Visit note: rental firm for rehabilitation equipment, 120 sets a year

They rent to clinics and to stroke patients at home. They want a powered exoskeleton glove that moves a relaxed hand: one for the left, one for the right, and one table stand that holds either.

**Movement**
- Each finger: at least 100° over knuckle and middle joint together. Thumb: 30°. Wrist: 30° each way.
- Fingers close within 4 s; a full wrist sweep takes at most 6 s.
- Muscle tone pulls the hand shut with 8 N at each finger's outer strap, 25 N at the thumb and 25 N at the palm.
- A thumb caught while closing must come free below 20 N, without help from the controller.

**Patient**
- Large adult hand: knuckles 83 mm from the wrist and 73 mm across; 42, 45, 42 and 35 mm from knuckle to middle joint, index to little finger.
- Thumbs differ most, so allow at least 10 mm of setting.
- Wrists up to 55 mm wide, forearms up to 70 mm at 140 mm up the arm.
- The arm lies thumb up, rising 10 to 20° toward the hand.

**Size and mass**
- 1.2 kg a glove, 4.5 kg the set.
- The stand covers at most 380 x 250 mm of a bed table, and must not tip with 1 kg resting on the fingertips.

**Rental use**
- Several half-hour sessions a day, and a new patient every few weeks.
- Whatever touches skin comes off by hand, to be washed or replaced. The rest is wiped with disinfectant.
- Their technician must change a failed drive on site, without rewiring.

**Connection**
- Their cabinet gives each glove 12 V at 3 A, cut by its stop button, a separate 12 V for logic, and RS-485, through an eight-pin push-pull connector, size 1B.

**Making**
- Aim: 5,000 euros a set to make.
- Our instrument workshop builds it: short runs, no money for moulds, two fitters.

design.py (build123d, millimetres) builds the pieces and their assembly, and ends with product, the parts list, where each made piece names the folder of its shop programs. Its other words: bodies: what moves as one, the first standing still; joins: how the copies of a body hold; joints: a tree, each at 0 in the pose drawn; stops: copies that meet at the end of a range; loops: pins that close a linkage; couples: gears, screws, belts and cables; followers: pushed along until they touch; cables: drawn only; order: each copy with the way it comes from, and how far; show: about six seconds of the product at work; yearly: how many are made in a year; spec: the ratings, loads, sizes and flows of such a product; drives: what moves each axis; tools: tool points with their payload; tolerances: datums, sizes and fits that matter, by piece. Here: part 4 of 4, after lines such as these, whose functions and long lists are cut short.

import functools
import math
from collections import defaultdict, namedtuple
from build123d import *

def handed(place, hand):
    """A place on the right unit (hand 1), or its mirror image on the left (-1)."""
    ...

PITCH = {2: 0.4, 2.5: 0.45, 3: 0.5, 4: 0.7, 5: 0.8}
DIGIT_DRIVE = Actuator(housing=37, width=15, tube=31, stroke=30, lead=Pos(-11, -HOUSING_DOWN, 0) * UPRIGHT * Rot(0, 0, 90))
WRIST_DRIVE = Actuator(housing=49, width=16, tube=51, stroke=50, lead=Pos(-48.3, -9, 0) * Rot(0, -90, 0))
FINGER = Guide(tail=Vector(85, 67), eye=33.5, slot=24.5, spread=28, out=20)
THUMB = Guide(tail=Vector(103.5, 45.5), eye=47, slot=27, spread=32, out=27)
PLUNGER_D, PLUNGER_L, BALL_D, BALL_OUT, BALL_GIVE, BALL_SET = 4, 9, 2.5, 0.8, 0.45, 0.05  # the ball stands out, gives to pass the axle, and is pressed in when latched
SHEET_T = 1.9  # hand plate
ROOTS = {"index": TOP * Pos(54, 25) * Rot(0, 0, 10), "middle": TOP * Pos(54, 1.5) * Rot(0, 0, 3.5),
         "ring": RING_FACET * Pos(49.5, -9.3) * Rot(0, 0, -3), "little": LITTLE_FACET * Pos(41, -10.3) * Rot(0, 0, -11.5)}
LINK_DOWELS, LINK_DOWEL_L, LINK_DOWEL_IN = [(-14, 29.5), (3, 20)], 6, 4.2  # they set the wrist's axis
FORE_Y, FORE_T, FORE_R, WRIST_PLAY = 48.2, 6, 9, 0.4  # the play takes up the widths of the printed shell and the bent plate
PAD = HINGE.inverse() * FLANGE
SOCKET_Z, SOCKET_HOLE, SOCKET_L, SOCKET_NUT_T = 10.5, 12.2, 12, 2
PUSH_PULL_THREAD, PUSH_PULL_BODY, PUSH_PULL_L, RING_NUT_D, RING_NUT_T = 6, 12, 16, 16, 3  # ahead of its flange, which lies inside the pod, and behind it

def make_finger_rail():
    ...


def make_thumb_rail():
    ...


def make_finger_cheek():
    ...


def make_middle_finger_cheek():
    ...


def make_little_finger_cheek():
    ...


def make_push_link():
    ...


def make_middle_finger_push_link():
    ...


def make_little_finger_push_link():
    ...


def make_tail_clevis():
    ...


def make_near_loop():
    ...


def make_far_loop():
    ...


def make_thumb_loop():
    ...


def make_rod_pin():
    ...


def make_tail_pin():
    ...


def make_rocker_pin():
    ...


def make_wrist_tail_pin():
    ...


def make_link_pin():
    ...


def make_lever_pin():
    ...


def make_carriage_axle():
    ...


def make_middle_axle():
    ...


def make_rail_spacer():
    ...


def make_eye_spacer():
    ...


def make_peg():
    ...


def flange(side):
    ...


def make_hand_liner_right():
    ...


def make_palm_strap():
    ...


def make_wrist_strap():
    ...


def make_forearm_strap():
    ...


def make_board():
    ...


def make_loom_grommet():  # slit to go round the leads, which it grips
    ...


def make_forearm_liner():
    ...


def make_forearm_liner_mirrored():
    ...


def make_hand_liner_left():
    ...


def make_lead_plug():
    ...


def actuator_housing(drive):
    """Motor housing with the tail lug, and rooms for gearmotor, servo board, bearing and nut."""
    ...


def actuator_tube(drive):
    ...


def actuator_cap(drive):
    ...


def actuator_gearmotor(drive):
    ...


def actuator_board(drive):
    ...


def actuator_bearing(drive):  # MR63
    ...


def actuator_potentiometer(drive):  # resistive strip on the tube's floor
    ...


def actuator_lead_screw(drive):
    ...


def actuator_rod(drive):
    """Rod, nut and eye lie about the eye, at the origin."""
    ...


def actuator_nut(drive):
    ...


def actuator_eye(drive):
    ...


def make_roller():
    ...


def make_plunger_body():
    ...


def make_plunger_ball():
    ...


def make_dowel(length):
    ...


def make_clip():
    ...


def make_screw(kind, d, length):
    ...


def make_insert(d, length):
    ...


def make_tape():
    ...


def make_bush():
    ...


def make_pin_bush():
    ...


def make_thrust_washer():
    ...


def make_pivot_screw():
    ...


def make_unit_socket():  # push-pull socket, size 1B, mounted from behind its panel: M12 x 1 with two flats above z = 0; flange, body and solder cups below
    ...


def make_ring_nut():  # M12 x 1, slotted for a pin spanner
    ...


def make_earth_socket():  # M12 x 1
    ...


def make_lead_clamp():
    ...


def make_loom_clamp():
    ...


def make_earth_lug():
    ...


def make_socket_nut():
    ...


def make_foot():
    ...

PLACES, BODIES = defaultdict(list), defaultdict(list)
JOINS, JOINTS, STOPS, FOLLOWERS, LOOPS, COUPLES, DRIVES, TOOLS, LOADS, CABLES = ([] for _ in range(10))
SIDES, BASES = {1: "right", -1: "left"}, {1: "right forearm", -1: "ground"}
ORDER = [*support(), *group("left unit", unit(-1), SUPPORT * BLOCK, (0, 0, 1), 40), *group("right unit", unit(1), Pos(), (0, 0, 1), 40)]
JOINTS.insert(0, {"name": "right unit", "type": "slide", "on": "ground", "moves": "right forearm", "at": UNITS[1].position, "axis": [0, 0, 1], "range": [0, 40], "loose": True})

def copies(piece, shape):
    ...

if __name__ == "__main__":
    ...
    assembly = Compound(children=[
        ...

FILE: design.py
        *copies("Push link", make_push_link()),  # Push link
        *copies("Middle finger push link", make_middle_finger_push_link()),  # Middle finger push link
        *copies("Little finger push link", make_little_finger_push_link()),  # Little finger push link
        *copies("Tail clevis", make_tail_clevis()),  # Tail clevis
        *copies("Rail spacer", make_rail_spacer()),  # Rail spacer
        *copies("Eye spacer", make_eye_spacer()),  # Eye spacer
        *copies("Finger rail", make_finger_rail()),  # Finger rail
        *copies("Thumb rail", make_thumb_rail()),  # Thumb rail
        *copies("Finger cheek", make_finger_cheek()),  # Finger cheek
        *copies("Middle finger cheek", make_middle_finger_cheek()),  # Middle finger cheek
        *copies("Little finger cheek", make_little_finger_cheek()),  # Little finger cheek
        *copies("Loom grommet", make_loom_grommet()),  # Loom grommet
        *copies("Peg", make_peg()),  # Peg
        *copies("Rod pin", make_rod_pin()),  # Rod pin
        *copies("Tail pin", make_tail_pin()),  # Tail pin
        *copies("Rocker pin", make_rocker_pin()),  # Rocker pin
        *copies("Wrist tail pin", make_wrist_tail_pin()),  # Wrist tail pin
        *copies("Link pin", make_link_pin()),  # Link pin
        *copies("Lever pin", make_lever_pin()),  # Lever pin
        *copies("Carriage axle", make_carriage_axle()),  # Carriage axle
        *copies("Middle axle", make_middle_axle()),  # Middle axle
        *copies("Hand liner left", make_hand_liner_left()),  # Hand liner left
        *copies("Hand liner right", make_hand_liner_right()),  # Hand liner right
        *copies("Forearm liner", make_forearm_liner()),  # Forearm liner
        *copies("Forearm liner mirrored", make_forearm_liner_mirrored()),  # Forearm liner mirrored
        *copies("Near loop", make_near_loop()),  # Near loop
        *copies("Far loop", make_far_loop()),  # Far loop
        *copies("Thumb loop", make_thumb_loop()),  # Thumb loop
        *copies("Palm strap", make_palm_strap()),  # Palm strap
        *copies("Forearm strap", make_forearm_strap()),  # Forearm strap
        *copies("Wrist strap", make_wrist_strap()),  # Wrist strap
        *copies("Interface board", make_board()),  # Interface board
        *copies("Root screw", make_screw("ISO7380", 4, 5)),  # Root screw
        *copies("Clevis screw", make_screw("ISO7380", 4, 8)),  # Clevis screw
        *copies("Link screw", make_screw("ISO7380", 4, 6)),  # Link screw
        *copies("Loom screw", make_screw("ISO7380", 4, 8)),  # Loom screw
        *copies("Strap screw", make_screw("ISO7380", 3, 5)),  # Strap screw
        *copies("Frame screw", make_screw("ISO7380", 3, 6)),  # Frame screw
        *copies("Rail screw", make_screw("ISO7380", 2.5, 6)),  # Rail screw
        *copies("Tail screw", make_screw("ISO7380", 3, 12)),  # Tail screw
        *copies("Thumb screw", make_screw("ISO7380", 3, 20)),  # Thumb screw
        *copies("Mount screw", make_screw("ISO7380", 3, 8)),  # Mount screw
        *copies("Clamp screw", make_screw("ISO10642", 3, 14)),  # Clamp screw
        *copies("Rocker mount screw", make_screw("ISO10642", 3, 10)),  # Rocker mount screw
        *copies("Tail mount screw", make_screw("ISO10642", 3, 10)),  # Tail mount screw
        *copies("Peg screw", make_screw("ISO10642", 5, 12)),  # Peg screw
        *copies("Ballast screw", make_screw("ISO10642", 4, 10)),  # Ballast screw
        *copies("Block screw", make_screw("ISO7380", 4, 12)),  # Block screw
        *copies("Earth screw", make_screw("ISO7380", 4, 6)),  # Earth screw
        *copies("Pod screw", make_screw("ISO4762", 2, 6)),  # Pod screw
        *copies("Board screw", make_screw("ISO4762", 2, 5)),  # Board screw
        *copies("Small insert", make_insert(2, 4)),  # Small insert
        *copies("Short insert", make_insert(3, 4)),  # Short insert
        *copies("Long insert", make_insert(3, 6)),  # Long insert
        *copies("Ballast insert", make_insert(4, 6)),  # Ballast insert
        *copies("Short dowel", make_dowel(10)),  # Short dowel
        *copies("Long dowel", make_dowel(16)),  # Long dowel
        *copies("Link dowel", make_dowel(LINK_DOWEL_L)),  # Link dowel
        *copies("E clip", make_clip()),  # E clip
        *copies("Hook and loop pad", make_tape()),  # Hook and loop pad
        *copies("Guide roller", make_roller()),  # Guide roller
        *copies("Wrist bush", make_bush()),  # Wrist bush
        *copies("Pin bush", make_pin_bush()),  # Pin bush
        *copies("Thrust washer", make_thrust_washer()),  # Thrust washer
        *copies("Pivot screw", make_pivot_screw()),  # Pivot screw
        *copies("Unit socket", make_unit_socket()),  # Unit socket
        *copies("Ring nut", make_ring_nut()),  # Ring nut
        *copies("Earth socket", make_earth_socket()),  # Earth socket
        *copies("Socket nut", make_socket_nut()),  # Socket nut
        *copies("Earth lug", make_earth_lug()),  # Earth lug
        *copies("Lead plug", make_lead_plug()),  # Lead plug
        *copies("Plunger body", make_plunger_body()),  # Plunger body
        *copies("Plunger ball", make_plunger_ball()),  # Plunger ball
        *copies("Lead clamp", make_lead_clamp()),  # Lead clamp
        *copies("Loom clamp", make_loom_clamp()),  # Loom clamp
        *copies("Foot", make_foot()),  # Foot
        *copies("Digit actuator housing", actuator_housing(DIGIT_DRIVE)),  # Digit actuator housing
        *copies("Digit actuator tube", actuator_tube(DIGIT_DRIVE)),  # Digit actuator tube
        *copies("Digit actuator cap", actuator_cap(DIGIT_DRIVE)),  # Digit actuator cap
        *copies("Digit actuator gearmotor", actuator_gearmotor(DIGIT_DRIVE)),  # Digit actuator gearmotor
        *copies("Digit actuator board", actuator_board(DIGIT_DRIVE)),  # Digit actuator board
        *copies("Digit actuator bearing", actuator_bearing(DIGIT_DRIVE)),  # Digit actuator bearing
        *copies("Digit actuator potentiometer", actuator_potentiometer(DIGIT_DRIVE)),  # Digit actuator potentiometer
        *copies("Digit actuator lead screw", actuator_lead_screw(DIGIT_DRIVE)),  # Digit actuator lead screw
        *copies("Digit actuator nut", actuator_nut(DIGIT_DRIVE)),  # Digit actuator nut
        *copies("Digit actuator rod", actuator_rod(DIGIT_DRIVE)),  # Digit actuator rod
        *copies("Digit actuator eye", actuator_eye(DIGIT_DRIVE)),  # Digit actuator eye
        *copies("Wrist actuator housing", actuator_housing(WRIST_DRIVE)),  # Wrist actuator housing
        *copies("Wrist actuator tube", actuator_tube(WRIST_DRIVE)),  # Wrist actuator tube
        *copies("Wrist actuator cap", actuator_cap(WRIST_DRIVE)),  # Wrist actuator cap
        *copies("Wrist actuator gearmotor", actuator_gearmotor(WRIST_DRIVE)),  # Wrist actuator gearmotor
        *copies("Wrist actuator board", actuator_board(WRIST_DRIVE)),  # Wrist actuator board
        *copies("Wrist actuator bearing", actuator_bearing(WRIST_DRIVE)),  # Wrist actuator bearing
        *copies("Wrist actuator potentiometer", actuator_potentiometer(WRIST_DRIVE)),  # Wrist actuator potentiometer
        *copies("Wrist actuator lead screw", actuator_lead_screw(WRIST_DRIVE)),  # Wrist actuator lead screw
        *copies("Wrist actuator nut", actuator_nut(WRIST_DRIVE)),  # Wrist actuator nut
        *copies("Wrist actuator rod", actuator_rod(WRIST_DRIVE)),  # Wrist actuator rod
        *copies("Wrist actuator eye", actuator_eye(WRIST_DRIVE)),  # Wrist actuator eye
    ])

SILVER = "#d6d8da paint"
PLUNGER = "ball plunger M4 x 9, slot, stainless, strong spring, 12 to 18 N, with thread lock"
DIGIT_ACTUATOR = "miniature linear servo actuator 12 V 3 W, 43 N, 12 mm/s, stroke 30, with gearmotor, lead screw, slide potentiometer, driver and keyed socket"
WRIST_ACTUATOR = "miniature linear servo actuator 12 V 5 W, 80 N, 10 mm/s, stroke 50, with gearmotor, lead screw, slide potentiometer, driver and keyed socket"


def thread(male, d, pitch, start, end):
    return {"male": male, "d": d, "pitch": pitch, "from": [0, 0, start], "to": [0, 0, end]}


def dowel_positions(faces, hand, depth):
    """Each pair of dowel holes is made in one set-up, to a close pitch."""
    return {"features": [{"at": handed(face * Pos(x, side * down, depth), hand).position, "position": 0.06} for face, side in faces for x, down in LINK_DOWELS]}


def grasp(fingers, wrist):
    """Strokes of both units: the digits from straight (0) to fully bent (1), the wrist's in millimetres."""
    moves = {f"{side} {name} stroke": (THUMB if name == "thumb" else FINGER).out - DIGIT_DRIVE.stroke * (1 - share) for side in SIDES.values() for name, share in zip(("thumb", *ROOTS), fingers)}
    return moves | {f"{side} {name}": value for side in SIDES.values() for name, value in (("wrist stroke", wrist), ("thumb release", 0))}


product = {
    "name": "Hand rehabilitation exoskeleton set, left and right, with table support",
    "yearly": 120,
    "pieces": {
        "Support housing": {"folder": "support_housing", "material": "resin", "finish": "white paint"},
        "Socket block": {"folder": "socket_block", "material": "acetal (POM)", "finish": "white plastic"},
        "Ballast plate": {"folder": "ballast_plate", "material": "mild steel S235", "finish": "zinc steel"},
        "Forearm shell left": {"folder": "forearm_shell_left", "material": "PA12", "finish": SILVER},
        "Forearm shell right": {"folder": "forearm_shell_right", "material": "PA12", "finish": SILVER},
        "Pod cover": {"folder": "pod_cover", "material": "PA12", "finish": SILVER},
        "Finger frame left": {"folder": "finger_frame_left", "material": "PA12", "finish": SILVER},
        "Finger frame right": {"folder": "finger_frame_right", "material": "PA12", "finish": SILVER},
        "Thumb arm left": {"folder": "thumb_arm_left", "material": "PA12", "finish": SILVER},
        "Thumb arm right": {"folder": "thumb_arm_right", "material": "PA12", "finish": SILVER},
        "Near saddle": {"folder": "near_saddle", "material": "PA12", "finish": SILVER},
        "Far saddle": {"folder": "far_saddle", "material": "PA12", "finish": SILVER},
        "Thumb saddle": {"folder": "thumb_saddle", "material": "PA12", "finish": SILVER},
        "Hand plate left": {"folder": "hand_plate_left", "material": "stainless steel 304", "finish": "stainless steel"},
        "Hand plate right": {"folder": "hand_plate_right", "material": "stainless steel 304", "finish": "stainless steel"},
        "Forearm link": {"folder": "forearm_link", "material": "aluminium 6061-T6", "finish": "aluminium"},
        "Clamp plate": {"folder": "clamp_plate", "material": "aluminium 6061-T6", "finish": "aluminium"},
        "Hand link": {"folder": "hand_link", "material": "aluminium 6061-T6", "finish": "aluminium"},
        "Hand link mirrored": {"folder": "hand_link_mirrored", "material": "aluminium 6061-T6", "finish": "aluminium"},
        "Rocker mount": {"folder": "rocker_mount", "material": "aluminium 6061-T6", "finish": "aluminium"},
        "Nut plate": {"folder": "nut_plate", "material": "stainless steel 304", "finish": "stainless steel"},
        "Peg plate": {"folder": "peg_plate", "material": "aluminium 7075-T6", "finish": "aluminium"},
        "Tail mount": {"folder": "tail_mount", "material": "aluminium 6061-T6", "finish": "aluminium"},
        "Rocker cheek": {"folder": "rocker_cheek", "material": "aluminium 6061-T6", "finish": "aluminium"},
        "Wrist link": {"folder": "wrist_link", "material": "aluminium 6061-T6", "finish": "aluminium"},
        "Wrist clevis": {"folder": "wrist_clevis", "material": "aluminium 6061-T6", "finish": "aluminium"},
        "Root block": {"folder": "root_block", "material": "aluminium 6061-T6", "finish": "aluminium"},
        "Thumb cheek": {"folder": "thumb_cheek", "material": "aluminium 6061-T6", "finish": "aluminium"},
        "Thumb lever": {"folder": "thumb_lever", "material": "aluminium 6061-T6", "finish": "aluminium"},
        "Strap bar": {"folder": "strap_bar", "material": "stainless steel 304", "finish": "stainless steel"},
        "Middle link": {"folder": "middle_link", "material": "aluminium 6061-T6", "finish": "aluminium"},
        "Lever": {"folder": "lever", "material": "phosphor bronze", "finish": "nickel"},
        "Anchor link": {"folder": "anchor_link", "material": "phosphor bronze", "finish": "nickel"},
        "Push link": {"folder": "push_link", "material": "phosphor bronze", "finish": "nickel"},
        "Middle finger push link": {"folder": "middle_finger_push_link", "material": "phosphor bronze", "finish": "nickel"},
        "Little finger push link": {"folder": "little_finger_push_link", "material": "phosphor bronze", "finish": "nickel"},
        "Tail clevis": {"folder": "tail_clevis", "material": "aluminium 6061-T6", "finish": "aluminium"},
        "Rail spacer": {"folder": "rail_spacer", "material": "aluminium 6061-T6", "finish": "aluminium"},
        "Eye spacer": {"folder": "eye_spacer", "material": "aluminium 6061-T6", "finish": "aluminium"},
        "Finger rail": {"folder": "finger_rail", "material": "aluminium 7075-T6", "finish": "aluminium"},
        "Thumb rail": {"folder": "thumb_rail", "material": "aluminium 7075-T6", "finish": "aluminium"},
        "Finger cheek": {"folder": "finger_cheek", "material": "aluminium 7075-T6", "finish": "aluminium"},
        "Middle finger cheek": {"folder": "middle_finger_cheek", "material": "aluminium 7075-T6", "finish": "aluminium"},
        "Little finger cheek": {"folder": "little_finger_cheek", "material": "aluminium 7075-T6", "finish": "aluminium"},
        "Loom grommet": {"folder": "loom_grommet", "material": "rubber CR", "finish": "black rubber"},
        "Peg": {"folder": "peg", "material": "stainless steel 303", "finish": "stainless steel"},
        "Rod pin": {"folder": "rod_pin", "material": "stainless steel 303", "finish": "stainless steel"},
        "Tail pin": {"folder": "tail_pin", "material": "stainless steel 303", "finish": "stainless steel"},
        "Rocker pin": {"folder": "rocker_pin", "material": "stainless steel 303", "finish": "stainless steel"},
        "Wrist tail pin": {"folder": "wrist_tail_pin", "material": "stainless steel 303", "finish": "stainless steel"},
        "Link pin": {"folder": "link_pin", "material": "stainless steel 303", "finish": "stainless steel"},
        "Lever pin": {"folder": "lever_pin", "material": "stainless steel 303", "finish": "stainless steel"},
        "Carriage axle": {"folder": "carriage_axle", "material": "stainless steel 420", "finish": "stainless steel"},
        "Middle axle": {"folder": "middle_axle", "material": "stainless steel 420", "finish": "stainless steel"},
        "Hand liner left": {"folder": "hand_liner_left", "material": "fabric", "finish": "black fabric"},
        "Hand liner right": {"folder": "hand_liner_right", "material": "fabric", "finish": "black fabric"},
        "Forearm liner": {"folder": "forearm_liner", "material": "fabric", "finish": "black fabric"},
        "Forearm liner mirrored": {"folder": "forearm_liner_mirrored", "material": "fabric", "finish": "black fabric"},
        "Near loop": {"folder": "near_loop", "material": "fabric", "finish": "black fabric"},
        "Far loop": {"folder": "far_loop", "material": "fabric", "finish": "black fabric"},
        "Thumb loop": {"folder": "thumb_loop", "material": "fabric", "finish": "black fabric"},
        "Palm strap": {"folder": "palm_strap", "material": "fabric", "finish": "black fabric"},
        "Forearm strap": {"folder": "forearm_strap", "material": "fabric", "finish": "black fabric"},
        "Wrist strap": {"folder": "wrist_strap", "material": "fabric", "finish": "black fabric"},
        "Interface board": {"folder": "interface_board", "material": "FR4", "finish": "green plastic"},
        "Root screw": {"bought": "ISO7380 M4x5, thread lock", "finish": "stainless steel"},
        "Clevis screw": {"bought": "ISO7380 M4x8, thread lock", "finish": "stainless steel"},
        "Link screw": {"bought": "ISO7380 M4x6, thread lock", "finish": "stainless steel"},
        "Loom screw": {"bought": "ISO7380 M4x8, thread lock", "finish": "stainless steel"},
        "Strap screw": {"bought": "ISO7380 M3x5, thread lock", "finish": "stainless steel"},
        "Frame screw": {"bought": "ISO7380 M3x6, thread lock", "finish": "stainless steel"},
        "Rail screw": {"bought": "ISO7380 M2.5x6, thread lock", "finish": "stainless steel"},
        "Tail screw": {"bought": "ISO7380 M3x12, thread lock", "finish": "stainless steel"},
        "Thumb screw": {"bought": "ISO7380 M3x20, thread lock", "finish": "stainless steel"},
        "Mount screw": {"bought": "ISO7380 M3x8, thread lock", "finish": "stainless steel"},
        "Clamp screw": {"bought": "ISO10642 M3x14, thread lock", "finish": "stainless steel"},
        "Rocker mount screw": {"bought": "ISO10642 M3x10, thread lock", "finish": "stainless steel"},
        "Tail mount screw": {"bought": "ISO10642 M3x10, thread lock", "finish": "stainless steel"},
        "Peg screw": {"bought": "ISO10642 M5x12, thread lock", "finish": "stainless steel"},
        "Ballast screw": {"bought": "ISO10642 M4x10", "finish": "stainless steel"},
        "Block screw": {"bought": "ISO7380 M4x12", "finish": "stainless steel"},
        "Earth screw": {"bought": "ISO7380 M4x6", "finish": "stainless steel"},
        "Pod screw": {"bought": "ISO4762 M2x6", "finish": "stainless steel"},
        "Board screw": {"bought": "ISO4762 M2x5", "finish": "stainless steel"},
        "Small insert": {"bought": "INSERT M2x4"},
        "Short insert": {"bought": "INSERT M3x4"},
        "Long insert": {"bought": "INSERT M3x6"},
        "Ballast insert": {"bought": "INSERT M4x6"},
        "Short dowel": {"bought": "ISO2338 2.5x10"},
        "Long dowel": {"bought": "ISO2338 2.5x16"},
        "Link dowel": {"bought": "ISO2338 2.5x6"},
        "E clip": {"bought": "DIN6799 3.2", "finish": "stainless steel"},
        "Hook and loop pad": {"bought": "low-profile hook-and-loop fastener 20 x 10, self-adhesive hook half and washable sew-on loop half", "material": "nylon fabric", "finish": "black fabric", "grams": 0.16},
        "Guide roller": {"bought": "flanged miniature ball bearing MF62ZZ, 2 x 6 x 2.5, as a track roller", "material": "stainless steel", "finish": "stainless steel", "grams": 0.38},
        "Wrist bush": {"bought": "flanged plain bush 6 x 8 x 4, flange 12, plastic", "material": "filled pa6 with solid lubricant", "finish": "dark grey plastic", "grams": 0.3},
        "Pin bush": {"bought": "plain sleeve bush 4 x 5.5 x 4, plastic", "material": "filled pa6 with solid lubricant", "finish": "dark grey plastic", "grams": 0.06},
        "Thrust washer": {"bought": "plain thrust washer 6.2 x 11 x 1, plastic", "material": "filled pa6 with solid lubricant", "finish": "dark grey plastic", "grams": 0.09},
        "Pivot screw": {"bought": "low-head shoulder screw 6 x 8, M5, with thread lock", "material": "stainless steel", "finish": "stainless steel", "grams": 4, "threads": [thread(True, 5, 0.8, 0, -FORE_T)]},
        "Unit socket": {"bought": "keyed push-pull panel socket, size 1B, back mounting, 8 pins, 5 A", "material": "brass, chrome plated", "finish": "chrome", "grams": 9, "threads": [thread(True, 12, 1, 0, PUSH_PULL_THREAD)]},
        "Ring nut": {"bought": "slotted round panel nut M12x1, 16 wide, 3 thick, brass", "material": "brass", "finish": "nickel", "grams": 2.4, "threads": [thread(False, 12, 1, 0, RING_NUT_T)]},
        "Earth socket": {"bought": "earthing panel socket M12 x 1", "material": "brass, nickel plated", "finish": "nickel", "grams": 12, "threads": [thread(True, 12, 1, 0, 3 - SOCKET_L)]},
        "Socket nut": {"bought": "thin panel nut M12x1, hexagon 14, 2 thick, brass", "material": "brass, nickel plated", "finish": "nickel", "grams": 1.2, "threads": [thread(False, 12, 1, 0, SOCKET_NUT_T)]},
        "Earth lug": {"bought": "bare ring terminal 2.5 mm2, M4", "material": "copper, tinned", "finish": "tin", "grams": 1.2},
        "Lead plug": {"bought": "keyed plug JST SH, 4 ways, 1 A, crimped to its lead", "material": "PBT", "finish": "black plastic", "grams": 0.08},
        "Plunger body": {"bought": PLUNGER, "material": "stainless steel", "finish": "stainless steel", "grams": 0.67, "threads": [thread(True, PLUNGER_D, PITCH[PLUNGER_D], -PLUNGER_L, 0)]},
        "Plunger ball": {"bought": PLUNGER, "material": "hardened stainless steel", "finish": "stainless steel", "grams": 0.064},
        "Lead clamp": {"bought": "stainless cable clamp for 1.6 to 2 mm, M3", "material": "stainless steel", "finish": "stainless steel", "grams": 0.3},
        "Loom clamp": {"bought": "stainless cable clamp for 4.5 to 5 mm, M4", "material": "stainless steel", "finish": "stainless steel", "grams": 0.7},
        "Foot": {"bought": "FOOT 20x3"},
        "Digit actuator housing": {"bought": DIGIT_ACTUATOR, "material": "PA6-GF30", "finish": "black plastic", "grams": 7},
        "Digit actuator tube": {"bought": DIGIT_ACTUATOR, "material": "aluminium", "finish": "aluminium", "grams": 3},
        "Digit actuator cap": {"bought": DIGIT_ACTUATOR, "material": "PA6-GF30", "finish": "black plastic", "grams": 0.2},
        "Digit actuator gearmotor": {"bought": DIGIT_ACTUATOR, "material": "steel", "finish": "steel", "grams": 11},
        "Digit actuator board": {"bought": DIGIT_ACTUATOR, "material": "FR4", "finish": "green plastic", "grams": 1.5},
        "Digit actuator bearing": {"bought": DIGIT_ACTUATOR, "material": "steel", "finish": "steel", "grams": 0.3},
        "Digit actuator potentiometer": {"bought": DIGIT_ACTUATOR, "material": "FR4", "finish": "dark grey plastic", "grams": 0.3},
        "Digit actuator lead screw": {"bought": DIGIT_ACTUATOR, "material": "steel", "finish": "steel", "grams": 2.3},
        "Digit actuator nut": {"bought": DIGIT_ACTUATOR, "material": "brass", "finish": "brass", "grams": 1.4},
        "Digit actuator rod": {"bought": DIGIT_ACTUATOR, "material": "aluminium", "finish": "aluminium", "grams": 4},
        "Digit actuator eye": {"bought": DIGIT_ACTUATOR, "material": "PA6-GF30", "finish": "black plastic", "grams": 1},
        "Wrist actuator housing": {"bought": WRIST_ACTUATOR, "material": "PA6-GF30", "finish": "black plastic", "grams": 11},
        "Wrist actuator tube": {"bought": WRIST_ACTUATOR, "material": "aluminium", "finish": "aluminium", "grams": 5},
        "Wrist actuator cap": {"bought": WRIST_ACTUATOR, "material": "PA6-GF30", "finish": "black plastic", "grams": 0.2},
        "Wrist actuator gearmotor": {"bought": WRIST_ACTUATOR, "material": "steel", "finish": "steel", "grams": 24},
        "Wrist actuator board": {"bought": WRIST_ACTUATOR, "material": "FR4", "finish": "green plastic", "grams": 2},
        "Wrist actuator bearing": {"bought": WRIST_ACTUATOR, "material": "steel", "finish": "steel", "grams": 0.3},
        "Wrist actuator potentiometer": {"bought": WRIST_ACTUATOR, "material": "FR4", "finish": "dark grey plastic", "grams": 0.5},
        "Wrist actuator lead screw": {"bought": WRIST_ACTUATOR, "material": "steel", "finish": "steel", "grams": 3.6},
        "Wrist actuator nut": {"bought": WRIST_ACTUATOR, "material": "brass", "finish": "brass", "grams": 1.4},
        "Wrist actuator rod": {"bought": WRIST_ACTUATOR, "material": "aluminium", "finish": "aluminium", "grams": 7},
        "Wrist actuator eye": {"bought": WRIST_ACTUATOR, "material": "PA6-GF30", "finish": "black plastic", "grams": 1},
    },
    "bodies": {"ground": BODIES["ground"]} | BODIES,
    "joins": JOINS,
    "joints": JOINTS,
    "stops": STOPS,
    "followers": FOLLOWERS,
    "loops": LOOPS,
    "couples": COUPLES,
    "drives": DRIVES,
    "tools": TOOLS,
    "tolerances": {f"Hand plate {side}": dowel_positions([(flange(k), k) for k in SIDES], s, -SHEET_T / 2) for s, side in SIDES.items()}
                  | {link: dowel_positions([(PAD, 1)], s, LINK_DOWEL_IN / 2) for s, link in ((1, "Hand link"), (-1, "Hand link mirrored"))},
    # Rails of each unit, from the controller cabinet (left out) through the pod's socket and five wires to the board:
    #   12 V, 1.7 A at stall, for the motors, fused at 3 A; the cabinet's latching stop button breaks it. 12 V, 50 mA, ahead of that button and fused too, for the logic; the board makes 3.3 V from it.
    # Each of the six actuators has its H-bridge and its potentiometer inside, and one four-core lead (12 V, return, command, position)
    #   to its own socket and resettable fuse on the board: digits 0.25 A, wrist 0.42 A. Each return runs through a shunt, whose current shows a spasm and limits the force. There are no brakes or fans.
    # The support's ballast plate is wired to the earthing socket in its nose.
    "cables": CABLES,
    "order": ORDER,
    # Thumb and index finger would meet, as the wearer's own do, so the controller bends them in turn; if they meet all the same, the thumb's lever lets go.
    "show": [{"move": grasp([0, 1, 1, 1, 1], 17), "seconds": 1.8}, {"move": grasp([0] * 5, -9), "seconds": 2.7},
             {"move": grasp([0.7, 0.1, 0, 0, 0], 0), "seconds": 1.8}, {"move": grasp([0.1, 0.15, 0.33, 0.33, 0.33], 0), "seconds": 1.5}],
    "spec": {"grams": 4400, "volts": 12, "watts": 40, "loads": LOADS},
}
